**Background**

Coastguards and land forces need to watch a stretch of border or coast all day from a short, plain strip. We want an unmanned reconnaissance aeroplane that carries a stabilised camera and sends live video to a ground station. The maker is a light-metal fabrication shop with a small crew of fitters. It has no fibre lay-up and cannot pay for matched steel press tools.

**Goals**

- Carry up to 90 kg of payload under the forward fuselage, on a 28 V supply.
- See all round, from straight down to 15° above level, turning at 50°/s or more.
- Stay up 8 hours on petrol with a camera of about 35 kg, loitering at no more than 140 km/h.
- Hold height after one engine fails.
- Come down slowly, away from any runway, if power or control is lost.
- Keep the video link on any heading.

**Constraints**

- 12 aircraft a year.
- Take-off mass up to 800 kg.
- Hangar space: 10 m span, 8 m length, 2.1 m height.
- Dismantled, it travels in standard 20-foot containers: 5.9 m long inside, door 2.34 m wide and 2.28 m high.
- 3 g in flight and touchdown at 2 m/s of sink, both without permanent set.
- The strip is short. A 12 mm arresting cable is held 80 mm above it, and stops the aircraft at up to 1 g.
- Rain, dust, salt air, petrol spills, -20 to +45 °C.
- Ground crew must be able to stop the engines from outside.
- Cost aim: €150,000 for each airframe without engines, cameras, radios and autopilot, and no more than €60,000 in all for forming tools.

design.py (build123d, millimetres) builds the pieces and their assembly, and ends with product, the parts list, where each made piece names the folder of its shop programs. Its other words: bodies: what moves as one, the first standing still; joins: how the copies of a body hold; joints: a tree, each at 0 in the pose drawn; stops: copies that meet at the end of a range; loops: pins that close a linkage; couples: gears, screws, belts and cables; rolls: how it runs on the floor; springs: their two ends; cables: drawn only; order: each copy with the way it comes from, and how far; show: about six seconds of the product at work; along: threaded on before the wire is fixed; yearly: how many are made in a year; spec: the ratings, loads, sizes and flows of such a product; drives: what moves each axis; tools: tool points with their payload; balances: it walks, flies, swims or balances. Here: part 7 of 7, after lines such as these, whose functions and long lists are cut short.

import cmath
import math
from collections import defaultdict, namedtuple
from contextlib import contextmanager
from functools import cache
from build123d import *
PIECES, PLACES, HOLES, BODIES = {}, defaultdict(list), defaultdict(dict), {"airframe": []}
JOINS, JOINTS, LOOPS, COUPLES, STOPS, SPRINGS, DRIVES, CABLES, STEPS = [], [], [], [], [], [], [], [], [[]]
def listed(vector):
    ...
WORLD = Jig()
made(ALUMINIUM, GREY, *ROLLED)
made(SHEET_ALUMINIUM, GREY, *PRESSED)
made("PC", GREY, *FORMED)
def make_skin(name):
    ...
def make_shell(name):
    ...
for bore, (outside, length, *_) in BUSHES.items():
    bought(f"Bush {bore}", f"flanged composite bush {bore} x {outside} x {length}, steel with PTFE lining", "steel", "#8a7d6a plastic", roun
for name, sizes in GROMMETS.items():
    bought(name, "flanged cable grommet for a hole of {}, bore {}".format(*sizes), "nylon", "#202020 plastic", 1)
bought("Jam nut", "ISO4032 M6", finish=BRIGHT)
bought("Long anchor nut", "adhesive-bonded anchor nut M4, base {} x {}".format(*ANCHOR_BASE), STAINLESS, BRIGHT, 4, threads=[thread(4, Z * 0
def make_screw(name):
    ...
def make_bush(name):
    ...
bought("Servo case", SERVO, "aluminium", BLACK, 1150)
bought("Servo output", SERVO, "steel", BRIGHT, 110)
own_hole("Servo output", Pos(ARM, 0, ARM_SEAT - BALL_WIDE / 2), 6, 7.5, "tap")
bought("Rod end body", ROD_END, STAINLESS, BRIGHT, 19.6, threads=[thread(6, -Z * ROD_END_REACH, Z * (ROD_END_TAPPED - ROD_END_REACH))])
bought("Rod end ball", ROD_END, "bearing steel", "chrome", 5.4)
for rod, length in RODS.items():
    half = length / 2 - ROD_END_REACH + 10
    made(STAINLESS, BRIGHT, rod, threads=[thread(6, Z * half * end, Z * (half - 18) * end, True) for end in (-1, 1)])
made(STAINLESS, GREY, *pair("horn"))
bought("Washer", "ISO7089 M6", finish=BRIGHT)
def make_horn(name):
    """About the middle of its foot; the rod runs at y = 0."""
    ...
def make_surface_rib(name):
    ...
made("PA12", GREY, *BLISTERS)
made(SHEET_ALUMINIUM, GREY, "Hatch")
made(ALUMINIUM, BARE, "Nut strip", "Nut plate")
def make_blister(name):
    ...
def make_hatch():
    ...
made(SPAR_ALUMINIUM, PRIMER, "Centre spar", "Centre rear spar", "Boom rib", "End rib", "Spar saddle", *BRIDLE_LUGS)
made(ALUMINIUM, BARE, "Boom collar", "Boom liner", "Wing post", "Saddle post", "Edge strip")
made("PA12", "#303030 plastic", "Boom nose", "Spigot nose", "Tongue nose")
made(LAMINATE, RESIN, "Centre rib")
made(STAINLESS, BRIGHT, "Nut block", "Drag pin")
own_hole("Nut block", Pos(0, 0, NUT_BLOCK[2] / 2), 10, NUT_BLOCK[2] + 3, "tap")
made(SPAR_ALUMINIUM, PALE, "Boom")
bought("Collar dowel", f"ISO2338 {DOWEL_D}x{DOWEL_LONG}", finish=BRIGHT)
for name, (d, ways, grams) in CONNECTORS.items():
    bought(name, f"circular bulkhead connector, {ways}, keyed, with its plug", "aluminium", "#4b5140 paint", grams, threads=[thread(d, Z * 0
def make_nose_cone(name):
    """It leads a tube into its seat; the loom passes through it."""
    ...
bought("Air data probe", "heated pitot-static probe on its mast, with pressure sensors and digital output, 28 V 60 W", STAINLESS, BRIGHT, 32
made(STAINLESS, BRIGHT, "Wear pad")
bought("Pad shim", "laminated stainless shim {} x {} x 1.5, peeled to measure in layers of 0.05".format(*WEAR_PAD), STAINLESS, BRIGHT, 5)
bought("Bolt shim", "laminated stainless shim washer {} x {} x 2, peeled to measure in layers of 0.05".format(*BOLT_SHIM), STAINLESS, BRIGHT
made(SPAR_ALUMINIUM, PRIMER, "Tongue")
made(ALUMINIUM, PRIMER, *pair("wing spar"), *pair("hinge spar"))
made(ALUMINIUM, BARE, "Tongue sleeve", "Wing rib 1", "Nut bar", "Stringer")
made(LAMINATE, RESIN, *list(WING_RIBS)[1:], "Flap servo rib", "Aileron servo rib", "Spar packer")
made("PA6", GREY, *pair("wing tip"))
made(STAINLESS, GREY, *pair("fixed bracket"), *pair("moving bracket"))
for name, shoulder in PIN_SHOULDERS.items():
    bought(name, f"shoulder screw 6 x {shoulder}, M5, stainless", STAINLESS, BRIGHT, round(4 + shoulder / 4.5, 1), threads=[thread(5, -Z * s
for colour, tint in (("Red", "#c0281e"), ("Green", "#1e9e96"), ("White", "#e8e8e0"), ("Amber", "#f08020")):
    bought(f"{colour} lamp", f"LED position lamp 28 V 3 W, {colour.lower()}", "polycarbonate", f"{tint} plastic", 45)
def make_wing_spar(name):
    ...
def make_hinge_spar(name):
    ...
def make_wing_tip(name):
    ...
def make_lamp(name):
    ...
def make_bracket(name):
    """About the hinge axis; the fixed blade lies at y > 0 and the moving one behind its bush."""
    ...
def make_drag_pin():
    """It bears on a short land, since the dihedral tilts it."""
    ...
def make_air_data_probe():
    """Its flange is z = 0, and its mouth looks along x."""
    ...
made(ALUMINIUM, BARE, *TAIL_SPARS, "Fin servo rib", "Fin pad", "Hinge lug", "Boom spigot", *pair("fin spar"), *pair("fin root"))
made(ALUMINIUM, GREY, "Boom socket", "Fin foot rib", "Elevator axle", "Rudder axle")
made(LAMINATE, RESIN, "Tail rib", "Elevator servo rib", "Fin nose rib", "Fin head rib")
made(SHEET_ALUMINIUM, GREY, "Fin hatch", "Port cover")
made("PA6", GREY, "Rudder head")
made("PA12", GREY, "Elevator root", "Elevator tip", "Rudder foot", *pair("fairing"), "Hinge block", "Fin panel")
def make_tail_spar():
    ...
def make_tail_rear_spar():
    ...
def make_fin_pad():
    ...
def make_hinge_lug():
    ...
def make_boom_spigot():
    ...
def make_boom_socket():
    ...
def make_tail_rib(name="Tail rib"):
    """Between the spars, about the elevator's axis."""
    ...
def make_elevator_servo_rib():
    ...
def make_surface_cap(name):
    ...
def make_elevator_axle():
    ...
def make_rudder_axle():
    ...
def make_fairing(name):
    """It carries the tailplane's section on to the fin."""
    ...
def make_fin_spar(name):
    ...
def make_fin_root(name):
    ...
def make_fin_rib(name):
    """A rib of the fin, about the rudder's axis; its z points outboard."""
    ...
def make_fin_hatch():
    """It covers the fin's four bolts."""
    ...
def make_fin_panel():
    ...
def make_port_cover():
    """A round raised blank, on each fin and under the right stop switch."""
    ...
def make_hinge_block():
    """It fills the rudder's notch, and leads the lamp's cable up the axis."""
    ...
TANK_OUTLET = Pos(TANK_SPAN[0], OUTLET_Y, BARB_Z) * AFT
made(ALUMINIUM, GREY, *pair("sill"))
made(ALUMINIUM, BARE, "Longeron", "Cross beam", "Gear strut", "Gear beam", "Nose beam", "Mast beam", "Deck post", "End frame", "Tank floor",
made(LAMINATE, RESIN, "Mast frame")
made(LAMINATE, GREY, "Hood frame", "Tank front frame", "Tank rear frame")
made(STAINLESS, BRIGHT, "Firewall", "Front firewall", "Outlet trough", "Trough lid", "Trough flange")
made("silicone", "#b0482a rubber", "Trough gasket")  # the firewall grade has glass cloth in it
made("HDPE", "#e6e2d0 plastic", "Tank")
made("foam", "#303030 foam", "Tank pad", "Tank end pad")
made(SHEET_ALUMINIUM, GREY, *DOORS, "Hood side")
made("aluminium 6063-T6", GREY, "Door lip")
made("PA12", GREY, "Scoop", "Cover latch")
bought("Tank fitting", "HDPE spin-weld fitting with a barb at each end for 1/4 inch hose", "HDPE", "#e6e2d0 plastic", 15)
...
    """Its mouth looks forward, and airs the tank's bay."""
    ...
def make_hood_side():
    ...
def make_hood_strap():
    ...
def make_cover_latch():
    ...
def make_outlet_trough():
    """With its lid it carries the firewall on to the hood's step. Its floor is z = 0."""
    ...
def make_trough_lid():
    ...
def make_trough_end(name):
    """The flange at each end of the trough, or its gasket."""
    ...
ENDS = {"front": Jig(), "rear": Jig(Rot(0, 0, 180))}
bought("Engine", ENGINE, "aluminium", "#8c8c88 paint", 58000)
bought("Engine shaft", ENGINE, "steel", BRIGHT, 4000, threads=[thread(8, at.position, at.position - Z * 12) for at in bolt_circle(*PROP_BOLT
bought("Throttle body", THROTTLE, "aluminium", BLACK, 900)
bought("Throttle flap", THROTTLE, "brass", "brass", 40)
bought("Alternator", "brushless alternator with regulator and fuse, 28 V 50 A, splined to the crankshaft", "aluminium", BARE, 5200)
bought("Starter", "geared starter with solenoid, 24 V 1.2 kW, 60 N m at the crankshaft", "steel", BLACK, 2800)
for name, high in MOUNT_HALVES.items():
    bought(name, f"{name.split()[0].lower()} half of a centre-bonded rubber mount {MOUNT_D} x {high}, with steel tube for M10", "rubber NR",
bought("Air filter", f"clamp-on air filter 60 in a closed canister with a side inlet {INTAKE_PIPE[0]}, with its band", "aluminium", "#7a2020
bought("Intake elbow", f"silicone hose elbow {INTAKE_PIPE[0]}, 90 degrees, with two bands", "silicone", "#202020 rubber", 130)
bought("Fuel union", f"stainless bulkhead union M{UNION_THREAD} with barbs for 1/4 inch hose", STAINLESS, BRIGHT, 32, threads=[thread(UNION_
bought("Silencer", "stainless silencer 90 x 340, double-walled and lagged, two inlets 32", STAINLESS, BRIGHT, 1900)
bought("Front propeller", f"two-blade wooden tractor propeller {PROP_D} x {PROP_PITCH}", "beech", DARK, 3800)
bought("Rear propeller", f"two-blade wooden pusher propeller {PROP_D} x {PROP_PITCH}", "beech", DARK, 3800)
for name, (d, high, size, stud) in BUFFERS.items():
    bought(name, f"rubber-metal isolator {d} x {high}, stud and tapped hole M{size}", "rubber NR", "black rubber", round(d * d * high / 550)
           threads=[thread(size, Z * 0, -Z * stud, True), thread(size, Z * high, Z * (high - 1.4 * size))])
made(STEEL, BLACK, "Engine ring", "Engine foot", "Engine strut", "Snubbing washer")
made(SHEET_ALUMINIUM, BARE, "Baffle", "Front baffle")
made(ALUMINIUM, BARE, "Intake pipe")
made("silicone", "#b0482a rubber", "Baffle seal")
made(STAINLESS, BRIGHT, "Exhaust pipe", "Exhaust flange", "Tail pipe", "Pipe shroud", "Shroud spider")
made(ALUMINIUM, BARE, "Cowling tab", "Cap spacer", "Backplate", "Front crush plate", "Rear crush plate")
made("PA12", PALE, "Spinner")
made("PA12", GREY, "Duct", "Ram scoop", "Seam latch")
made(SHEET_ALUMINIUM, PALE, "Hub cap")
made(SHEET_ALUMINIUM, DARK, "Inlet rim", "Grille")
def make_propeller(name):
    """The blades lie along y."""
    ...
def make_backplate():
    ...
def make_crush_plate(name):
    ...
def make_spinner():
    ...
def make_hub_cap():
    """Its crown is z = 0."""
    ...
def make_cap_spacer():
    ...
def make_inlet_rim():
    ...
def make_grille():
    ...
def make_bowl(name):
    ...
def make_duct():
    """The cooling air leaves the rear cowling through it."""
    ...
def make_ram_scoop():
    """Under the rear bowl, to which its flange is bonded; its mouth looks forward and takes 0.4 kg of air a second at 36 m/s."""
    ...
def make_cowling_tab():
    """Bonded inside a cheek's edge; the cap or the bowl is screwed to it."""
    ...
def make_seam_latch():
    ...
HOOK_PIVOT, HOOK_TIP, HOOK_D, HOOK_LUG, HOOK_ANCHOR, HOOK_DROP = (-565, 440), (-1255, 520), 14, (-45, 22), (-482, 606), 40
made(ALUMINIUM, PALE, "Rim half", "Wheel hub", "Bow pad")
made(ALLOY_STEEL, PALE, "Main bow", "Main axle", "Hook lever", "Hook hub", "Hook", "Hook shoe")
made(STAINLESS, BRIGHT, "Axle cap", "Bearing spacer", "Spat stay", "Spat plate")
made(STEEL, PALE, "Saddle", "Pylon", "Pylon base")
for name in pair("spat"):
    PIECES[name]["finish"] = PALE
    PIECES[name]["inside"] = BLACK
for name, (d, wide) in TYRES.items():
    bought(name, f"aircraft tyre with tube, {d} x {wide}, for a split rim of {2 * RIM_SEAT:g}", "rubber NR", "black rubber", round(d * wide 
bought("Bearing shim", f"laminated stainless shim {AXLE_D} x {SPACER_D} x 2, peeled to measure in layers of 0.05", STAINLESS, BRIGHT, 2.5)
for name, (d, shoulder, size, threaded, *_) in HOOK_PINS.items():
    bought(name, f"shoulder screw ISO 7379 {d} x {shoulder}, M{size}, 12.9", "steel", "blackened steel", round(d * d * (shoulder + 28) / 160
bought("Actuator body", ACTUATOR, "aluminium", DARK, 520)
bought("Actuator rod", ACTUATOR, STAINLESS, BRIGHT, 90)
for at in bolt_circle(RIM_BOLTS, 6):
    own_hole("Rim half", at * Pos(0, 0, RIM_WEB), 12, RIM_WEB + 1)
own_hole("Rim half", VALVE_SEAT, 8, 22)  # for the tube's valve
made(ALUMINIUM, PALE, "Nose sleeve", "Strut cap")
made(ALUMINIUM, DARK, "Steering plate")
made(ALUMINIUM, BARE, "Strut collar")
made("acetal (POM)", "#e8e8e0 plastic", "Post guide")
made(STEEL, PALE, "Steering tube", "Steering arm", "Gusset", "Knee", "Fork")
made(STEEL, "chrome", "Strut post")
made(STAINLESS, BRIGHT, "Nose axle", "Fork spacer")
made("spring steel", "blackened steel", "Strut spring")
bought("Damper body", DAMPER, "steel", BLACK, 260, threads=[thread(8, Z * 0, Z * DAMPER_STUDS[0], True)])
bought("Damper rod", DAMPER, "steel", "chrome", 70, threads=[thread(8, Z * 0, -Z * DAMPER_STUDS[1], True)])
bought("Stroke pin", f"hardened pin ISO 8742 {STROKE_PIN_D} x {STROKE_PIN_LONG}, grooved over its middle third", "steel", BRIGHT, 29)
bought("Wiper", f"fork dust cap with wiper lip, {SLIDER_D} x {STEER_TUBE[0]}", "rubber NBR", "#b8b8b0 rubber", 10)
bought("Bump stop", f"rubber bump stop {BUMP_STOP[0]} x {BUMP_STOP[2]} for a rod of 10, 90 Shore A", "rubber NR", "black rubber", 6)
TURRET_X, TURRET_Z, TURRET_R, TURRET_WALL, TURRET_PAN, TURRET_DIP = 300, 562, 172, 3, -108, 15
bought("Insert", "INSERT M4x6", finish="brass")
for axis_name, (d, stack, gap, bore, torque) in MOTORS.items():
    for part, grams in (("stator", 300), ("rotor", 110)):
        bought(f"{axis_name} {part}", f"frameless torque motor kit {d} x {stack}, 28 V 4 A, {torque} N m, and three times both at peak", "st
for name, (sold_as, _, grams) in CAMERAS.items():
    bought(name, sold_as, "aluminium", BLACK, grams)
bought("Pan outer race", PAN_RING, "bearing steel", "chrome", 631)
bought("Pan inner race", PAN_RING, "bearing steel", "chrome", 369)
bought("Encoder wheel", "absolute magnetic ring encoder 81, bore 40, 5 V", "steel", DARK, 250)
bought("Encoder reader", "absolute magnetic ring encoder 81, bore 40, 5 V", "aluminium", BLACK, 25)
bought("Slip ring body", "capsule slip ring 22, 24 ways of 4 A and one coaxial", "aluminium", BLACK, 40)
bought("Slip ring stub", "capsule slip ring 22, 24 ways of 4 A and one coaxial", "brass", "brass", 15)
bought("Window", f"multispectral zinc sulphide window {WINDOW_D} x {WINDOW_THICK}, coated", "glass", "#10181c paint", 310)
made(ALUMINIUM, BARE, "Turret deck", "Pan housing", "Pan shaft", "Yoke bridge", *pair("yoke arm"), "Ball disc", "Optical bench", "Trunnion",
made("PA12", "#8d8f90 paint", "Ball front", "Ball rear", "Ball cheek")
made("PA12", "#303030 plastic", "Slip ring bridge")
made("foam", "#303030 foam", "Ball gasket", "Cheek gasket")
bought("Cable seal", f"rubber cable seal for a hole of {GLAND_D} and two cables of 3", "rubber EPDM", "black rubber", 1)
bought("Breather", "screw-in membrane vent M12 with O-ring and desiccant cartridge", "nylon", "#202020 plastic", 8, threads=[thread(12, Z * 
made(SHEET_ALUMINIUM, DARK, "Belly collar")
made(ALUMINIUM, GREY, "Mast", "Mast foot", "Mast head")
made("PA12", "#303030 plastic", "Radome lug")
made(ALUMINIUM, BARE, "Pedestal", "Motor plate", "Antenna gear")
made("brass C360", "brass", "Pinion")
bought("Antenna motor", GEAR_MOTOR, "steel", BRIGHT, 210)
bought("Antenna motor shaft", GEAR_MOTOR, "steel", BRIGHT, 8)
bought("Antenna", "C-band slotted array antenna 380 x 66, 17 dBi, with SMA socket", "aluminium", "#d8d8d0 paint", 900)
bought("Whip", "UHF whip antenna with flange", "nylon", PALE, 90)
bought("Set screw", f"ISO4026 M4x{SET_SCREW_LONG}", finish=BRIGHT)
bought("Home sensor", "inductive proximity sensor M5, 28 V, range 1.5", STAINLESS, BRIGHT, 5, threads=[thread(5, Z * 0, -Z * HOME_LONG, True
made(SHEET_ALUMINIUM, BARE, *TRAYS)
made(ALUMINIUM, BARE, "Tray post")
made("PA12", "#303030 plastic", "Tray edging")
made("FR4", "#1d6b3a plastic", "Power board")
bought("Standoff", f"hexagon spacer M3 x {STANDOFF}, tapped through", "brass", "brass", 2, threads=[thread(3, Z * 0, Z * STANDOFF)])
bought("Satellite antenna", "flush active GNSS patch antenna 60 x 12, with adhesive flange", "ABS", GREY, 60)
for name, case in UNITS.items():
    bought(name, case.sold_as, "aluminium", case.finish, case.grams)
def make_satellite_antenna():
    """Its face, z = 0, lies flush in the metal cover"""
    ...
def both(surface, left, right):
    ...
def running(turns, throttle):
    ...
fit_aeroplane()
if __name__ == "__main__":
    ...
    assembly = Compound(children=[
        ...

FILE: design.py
        *[at * make_hatch() for at in PLACES["Hatch"]],  # Hatch
        *[at * make_skin("Left aileron") for at in PLACES["Left aileron"]],  # Left aileron
        *[at * make_surface_rib("Aileron root rib") for at in PLACES["Aileron root rib"]],  # Aileron root rib
        *[at * make_surface_rib("Aileron tip rib") for at in PLACES["Aileron tip rib"]],  # Aileron tip rib
        *[at * make_surface_rib("Aileron root hard point") for at in PLACES["Aileron root hard point"]],  # Aileron root hard point
        *[at * make_surface_rib("Aileron tip hard point") for at in PLACES["Aileron tip hard point"]],  # Aileron tip hard point
        *[at * make_surface_rib("Aileron horn hard point") for at in PLACES["Aileron horn hard point"]],  # Aileron horn hard point
        *[at * make_air_data_probe() for at in PLACES["Air data probe"]],  # Air data probe
        *[at * make_drag_pin() for at in PLACES["Drag pin"]],  # Drag pin
        *[at * make_screw("Cap screw M10x130") for at in PLACES["Cap screw M10x130"]],  # Cap screw M10x130
        *[at * make_wing_spar("Right wing spar") for at in PLACES["Right wing spar"]],  # Right wing spar
        *[at * make_hinge_spar("Right hinge spar") for at in PLACES["Right hinge spar"]],  # Right hinge spar
        *[at * make_skin("Right lower skin") for at in PLACES["Right lower skin"]],  # Right lower skin
        *[at * make_skin("Right upper skin") for at in PLACES["Right upper skin"]],  # Right upper skin
        *[at * make_wing_tip("Right wing tip") for at in PLACES["Right wing tip"]],  # Right wing tip
        *[at * make_lamp("Green lamp") for at in PLACES["Green lamp"]],  # Green lamp
        *[at * make_bracket("Right fixed bracket") for at in PLACES["Right fixed bracket"]],  # Right fixed bracket
        *[at * make_skin("Right flap") for at in PLACES["Right flap"]],  # Right flap
        *[at * make_bracket("Right moving bracket") for at in PLACES["Right moving bracket"]],  # Right moving bracket
        *[at * make_horn("Right horn") for at in PLACES["Right horn"]],  # Right horn
        *[at * make_skin("Right aileron") for at in PLACES["Right aileron"]],  # Right aileron
        *[at * make_tail_spar() for at in PLACES["Tail spar"]],  # Tail spar
        *[at * make_fin_pad() for at in PLACES["Fin pad"]],  # Fin pad
        *[at * make_tail_rear_spar() for at in PLACES["Tail rear spar"]],  # Tail rear spar
        *[at * make_hinge_lug() for at in PLACES["Hinge lug"]],  # Hinge lug
        *[at * make_boom_spigot() for at in PLACES["Boom spigot"]],  # Boom spigot
        *[at * make_boom_socket() for at in PLACES["Boom socket"]],  # Boom socket
        *[at * make_nose_cone("Spigot nose") for at in PLACES["Spigot nose"]],  # Spigot nose
        *[at * make_tail_rib() for at in PLACES["Tail rib"]],  # Tail rib
        *[at * make_elevator_servo_rib() for at in PLACES["Elevator servo rib"]],  # Elevator servo rib
        *[at * make_shell("Tailplane lower skin") for at in PLACES["Tailplane lower skin"]],  # Tailplane lower skin
        *[at * make_shell("Tailplane upper skin") for at in PLACES["Tailplane upper skin"]],  # Tailplane upper skin
        *[at * make_skin("Left elevator") for at in PLACES["Left elevator"]],  # Left elevator
        *[at * make_surface_cap("Elevator root") for at in PLACES["Elevator root"]],  # Elevator root
        *[at * make_surface_cap("Elevator tip") for at in PLACES["Elevator tip"]],  # Elevator tip
        *[at * make_bush("Bush 12") for at in PLACES["Bush 12"]],  # Bush 12
        *[at * make_surface_rib("Elevator horn hard point") for at in PLACES["Elevator horn hard point"]],  # Elevator horn hard point
        *[at * make_skin("Right elevator") for at in PLACES["Right elevator"]],  # Right elevator
        *[at * make_elevator_axle() for at in PLACES["Elevator axle"]],  # Elevator axle
        *[at * make_blister("Tail blister") for at in PLACES["Tail blister"]],  # Tail blister
        *[at * make_fairing("Left fairing") for at in PLACES["Left fairing"]],  # Left fairing
        *[at * make_fairing("Right fairing") for at in PLACES["Right fairing"]],  # Right fairing
        *[at * make_screw("Button screw M6x10") for at in PLACES["Button screw M6x10"]],  # Button screw M6x10
        *[at * make_shell("Left fin inner skin") for at in PLACES["Left fin inner skin"]],  # Left fin inner skin
        *[at * make_fin_spar("Left fin spar") for at in PLACES["Left fin spar"]],  # Left fin spar
        *[at * make_fin_root("Left fin root") for at in PLACES["Left fin root"]],  # Left fin root
        *[at * make_fin_rib("Fin servo rib") for at in PLACES["Fin servo rib"]],  # Fin servo rib
        *[at * make_fin_rib("Fin nose rib") for at in PLACES["Fin nose rib"]],  # Fin nose rib
        *[at * make_fin_rib("Fin head rib") for at in PLACES["Fin head rib"]],  # Fin head rib
        *[at * make_screw("Cap screw M5x65") for at in PLACES["Cap screw M5x65"]],  # Cap screw M5x65
        *[at * make_shell("Left fin outer skin") for at in PLACES["Left fin outer skin"]],  # Left fin outer skin
        *[at * make_fin_rib("Fin foot rib") for at in PLACES["Fin foot rib"]],  # Fin foot rib
        *[at * make_hinge_block() for at in PLACES["Hinge block"]],  # Hinge block
        *[at * make_skin("Left rudder") for at in PLACES["Left rudder"]],  # Left rudder
        *[at * make_surface_cap("Rudder foot") for at in PLACES["Rudder foot"]],  # Rudder foot
        *[at * make_surface_cap("Rudder head") for at in PLACES["Rudder head"]],  # Rudder head
        *[at * make_surface_rib("Rudder horn hard point") for at in PLACES["Rudder horn hard point"]],  # Rudder horn hard point
        *[at * make_lamp("White lamp") for at in PLACES["White lamp"]],  # White lamp
        *[at * make_rudder_axle() for at in PLACES["Rudder axle"]],  # Rudder axle
        *[at * make_screw("Cap screw M8x16") for at in PLACES["Cap screw M8x16"]],  # Cap screw M8x16
        *[at * make_fin_hatch() for at in PLACES["Fin hatch"]],  # Fin hatch
        *[at * make_fin_panel() for at in PLACES["Fin panel"]],  # Fin panel
        *[at * make_port_cover() for at in PLACES["Port cover"]],  # Port cover
        *[at * make_shell("Right fin inner skin") for at in PLACES["Right fin inner skin"]],  # Right fin inner skin
        *[at * make_fin_spar("Right fin spar") for at in PLACES["Right fin spar"]],  # Right fin spar
        *[at * make_fin_root("Right fin root") for at in PLACES["Right fin root"]],  # Right fin root
        *[at * make_shell("Right fin outer skin") for at in PLACES["Right fin outer skin"]],  # Right fin outer skin
        *[at * make_skin("Right rudder") for at in PLACES["Right rudder"]],  # Right rudder
        *[at * make_backplate() for at in PLACES["Backplate"]],  # Backplate
        *[at * make_propeller("Front propeller") for at in PLACES["Front propeller"]],  # Front propeller
        *[at * make_crush_plate("Front crush plate") for at in PLACES["Front crush plate"]],  # Front crush plate
        *[at * make_spinner() for at in PLACES["Spinner"]],  # Spinner
        *[at * make_shell("Left cheek") for at in PLACES["Left cheek"]],  # Left cheek
        *[at * make_inlet_rim() for at in PLACES["Inlet rim"]],  # Inlet rim
        *[at * make_cowling_tab() for at in PLACES["Cowling tab"]],  # Cowling tab
        *[at * make_shell("Right cheek") for at in PLACES["Right cheek"]],  # Right cheek
        *[at * make_bowl("Front bowl") for at in PLACES["Front bowl"]],  # Front bowl
        *[at * make_seam_latch() for at in PLACES["Seam latch"]],  # Seam latch
        *[at * make_lamp("Amber lamp") for at in PLACES["Amber lamp"]],  # Amber lamp
        *[at * make_shell("Cowling cap") for at in PLACES["Cowling cap"]],  # Cowling cap
        *[at * make_propeller("Rear propeller") for at in PLACES["Rear propeller"]],  # Rear propeller
        *[at * make_crush_plate("Rear crush plate") for at in PLACES["Rear crush plate"]],  # Rear crush plate
        *[at * make_screw("Cap screw M8x70") for at in PLACES["Cap screw M8x70"]],  # Cap screw M8x70
        *[at * make_cap_spacer() for at in PLACES["Cap spacer"]],  # Cap spacer
        *[at * make_hub_cap() for at in PLACES["Hub cap"]],  # Hub cap
        *[at * make_screw("Cap screw M6x50") for at in PLACES["Cap screw M6x50"]],  # Cap screw M6x50
        *[at * make_grille() for at in PLACES["Grille"]],  # Grille
        *[at * make_bowl("Rear bowl") for at in PLACES["Rear bowl"]],  # Rear bowl
        *[at * make_duct() for at in PLACES["Duct"]],  # Duct
        *[at * make_ram_scoop() for at in PLACES["Ram scoop"]],  # Ram scoop
        *[at * make_shell("Left cap half") for at in PLACES["Left cap half"]],  # Left cap half
        *[at * make_shell("Right cap half") for at in PLACES["Right cap half"]],  # Right cap half
        *[at * make_skin("Payload cover") for at in PLACES["Payload cover"]],  # Payload cover
        *[at * make_skin("Avionics cover") for at in PLACES["Avionics cover"]],  # Avionics cover
        *[at * make_cover_latch() for at in PLACES["Cover latch"]],  # Cover latch
        *[at * make_satellite_antenna() for at in PLACES["Satellite antenna"]],  # Satellite antenna
        *[at * make_skin("Hood") for at in PLACES["Hood"]],  # Hood
        *[at * make_outlet_trough() for at in PLACES["Outlet trough"]],  # Outlet trough
        *[at * make_trough_lid() for at in PLACES["Trough lid"]],  # Trough lid
        *[at * make_trough_end("Trough flange") for at in PLACES["Trough flange"]],  # Trough flange
        *[at * make_trough_end("Trough gasket") for at in PLACES["Trough gasket"]],  # Trough gasket
        *[at * make_hood_strap() for at in PLACES["Hood strap"]],  # Hood strap
        *[at * make_hood_side() for at in PLACES["Hood side"]],  # Hood side
        *[at * make_skin("Parachute cover") for at in PLACES["Parachute cover"]],  # Parachute cover
        *[at * make_screw("Shear screw M4x10") for at in PLACES["Shear screw M4x10"]],  # Shear screw M4x10
        *[at * make_door("Front door") for at in PLACES["Front door"]],  # Front door
        *[at * make_door_lip() for at in PLACES["Door lip"]],  # Door lip
        *[at * make_door("Rear door") for at in PLACES["Rear door"]],  # Rear door
        *[at * make_scoop() for at in PLACES["Scoop"]],  # Scoop
    ])

product = {
    "name": "Hunter reconnaissance UAV", "yearly": 12, "balances": True,

    "pieces": {name: PIECES[name] for name in PLACES}, "bodies": BODIES, "joins": JOINS, "joints": JOINTS, "loops": LOOPS, "couples": COUPLES,
    "stops": STOPS, "springs": SPRINGS, "drives": DRIVES, "order": STEPS[0],
    # Balance: the centre of gravity lies 19 degrees ahead of the main wheels. With the booms' bending it lies about 13% of the mean chord ahead of the neutral point at 36 m/s, and 6% at 55 m/s.
    # Cooling: 0.4 kg/s pass each engine's baffles, in front from the nose inlet to the hood's step and the louvres, at the rear from the ram scoop to the grille and the duct.
    # Supply: one 28 V bus on the power board, fed by the two alternators (50 A each, fused) and by the battery (24 V, 60 A breaker). The battery feeds each starter by a cable and a 150 A fuse of its own.
    # Rails, each behind its fuse and with its own loom from the board (47 A in flight, which one alternator bears; 99 A with everything at its peak):
    #   lane a        28 V  10 A  the flight computer's first lane; through it the attitude unit, the air data probe, the level sender, the four lamps and the parachute's ejector
    #   lane b        28 V  10 A  its second lane, which can do the same alone; the backup radio with the whip
    #   radio         28 V 7.5 A  main radio with the antenna's motor, encoder and home sensor (cables up the mast); its coaxial lead goes through the slip ring to the array
    #   left servos   28 V  30 A  the computer's left bank: flap and aileron (wing loom), elevator and rudder (boom loom), and the hook; 22 A at peak
    #   right servos  28 V  30 A  its right bank: the same four and the steering; 25 A at peak. A servo takes 2.5 A, 5 A at peak, and its encoder returns in the same cable
    #   payload       28 V  30 A  payload interface: pan motor and encoder direct; tilt motor, encoder and both cameras through the slip ring
    #   front engine  28 V  10 A  its fuel pump and its controller: ignition, injection, pickups, throttle and the starter's solenoid through the firewall's connector
    #   rear engine   28 V  10 A  the same
    # The last five each pass the break contact of a relay of their own (30 A). Either stop switch, for the ground crew, draws all five in.
    # Each switch has its own lead and fuse, and a pole on either side of the relays' coils; no single short or relay fault opens more than one rail.
    # Signals: a data bus from the flight computer to the attitude unit, both radios, the payload interface and both engine controllers; the video from the interface to the main radio.
    # Grommets sit in the baffles, the boom ribs, the belly and the centre wing's lower skin, and edging in the upper tray. The edging of the other cable holes, the looms' ties, the hose clips,
    # the cable plugs at the booms' ends, the caps over the wing's bolts and the back nuts of the bulkhead connectors are left out
    "cables": CABLES,
    "tools": [{"on": "Turret deck-1", "at": [TURRET_X, 0, TURRET_Z], "payload_kg": 90}],
    "rolls": {"along": [1, 0, 0], "wheels": [["left wheel", "Main tyre-1"], ["right wheel", "Main tyre-2"], ["nose wheel", "Nose tyre-1"]]},
    "show": [{"move": {**running(1, -30), **both("aileron", 20, -20), **both("elevator", 20, 20), **both("rudder", 25, -25), "steering": 25}, "seconds": 1},
             {"move": {**running(3, 0), **both("aileron", -20, 20), **both("elevator", -20, -20), **both("rudder", -25, 25), "steering": -25}, "seconds": 1.2},
             {"move": {**running(6, 40), **both("aileron", 0, 0), **both("elevator", 10, 10), **both("rudder", 0, 0), **both("flap", -20, -20), "steering": 0, "roll": 300,
                       "pan": 108, "tilt": -30, "antenna": 90}, "seconds": 1.4},
             {"move": {**running(10, 40), **both("elevator", 0, 0), "roll": 900, "pan": 250, "tilt": -60, "antenna": 220}, "seconds": 1.4, "steady": True},
             {"move": {**running(12, -30), **both("flap", -40, -40), "roll": 1200, "pan": 360, "tilt": 0, "antenna": 360, "hook": HOOK_DROP}, "seconds": 1.2}],
    "spec": {"grams": 575000, "size": [7000, 8900, None], "volts": 28,  # the mass is an estimate: 540 kg empty, and the turret with its interface
             "flows": [{"of": "petrol", "bar": 0.1, "bore": 5, "in": listed((filler_seat() * Pos(0, 0, 3)).position), "out": listed((TANK_OUTLET * Pos(0, 0, 28)).position)}]},
}
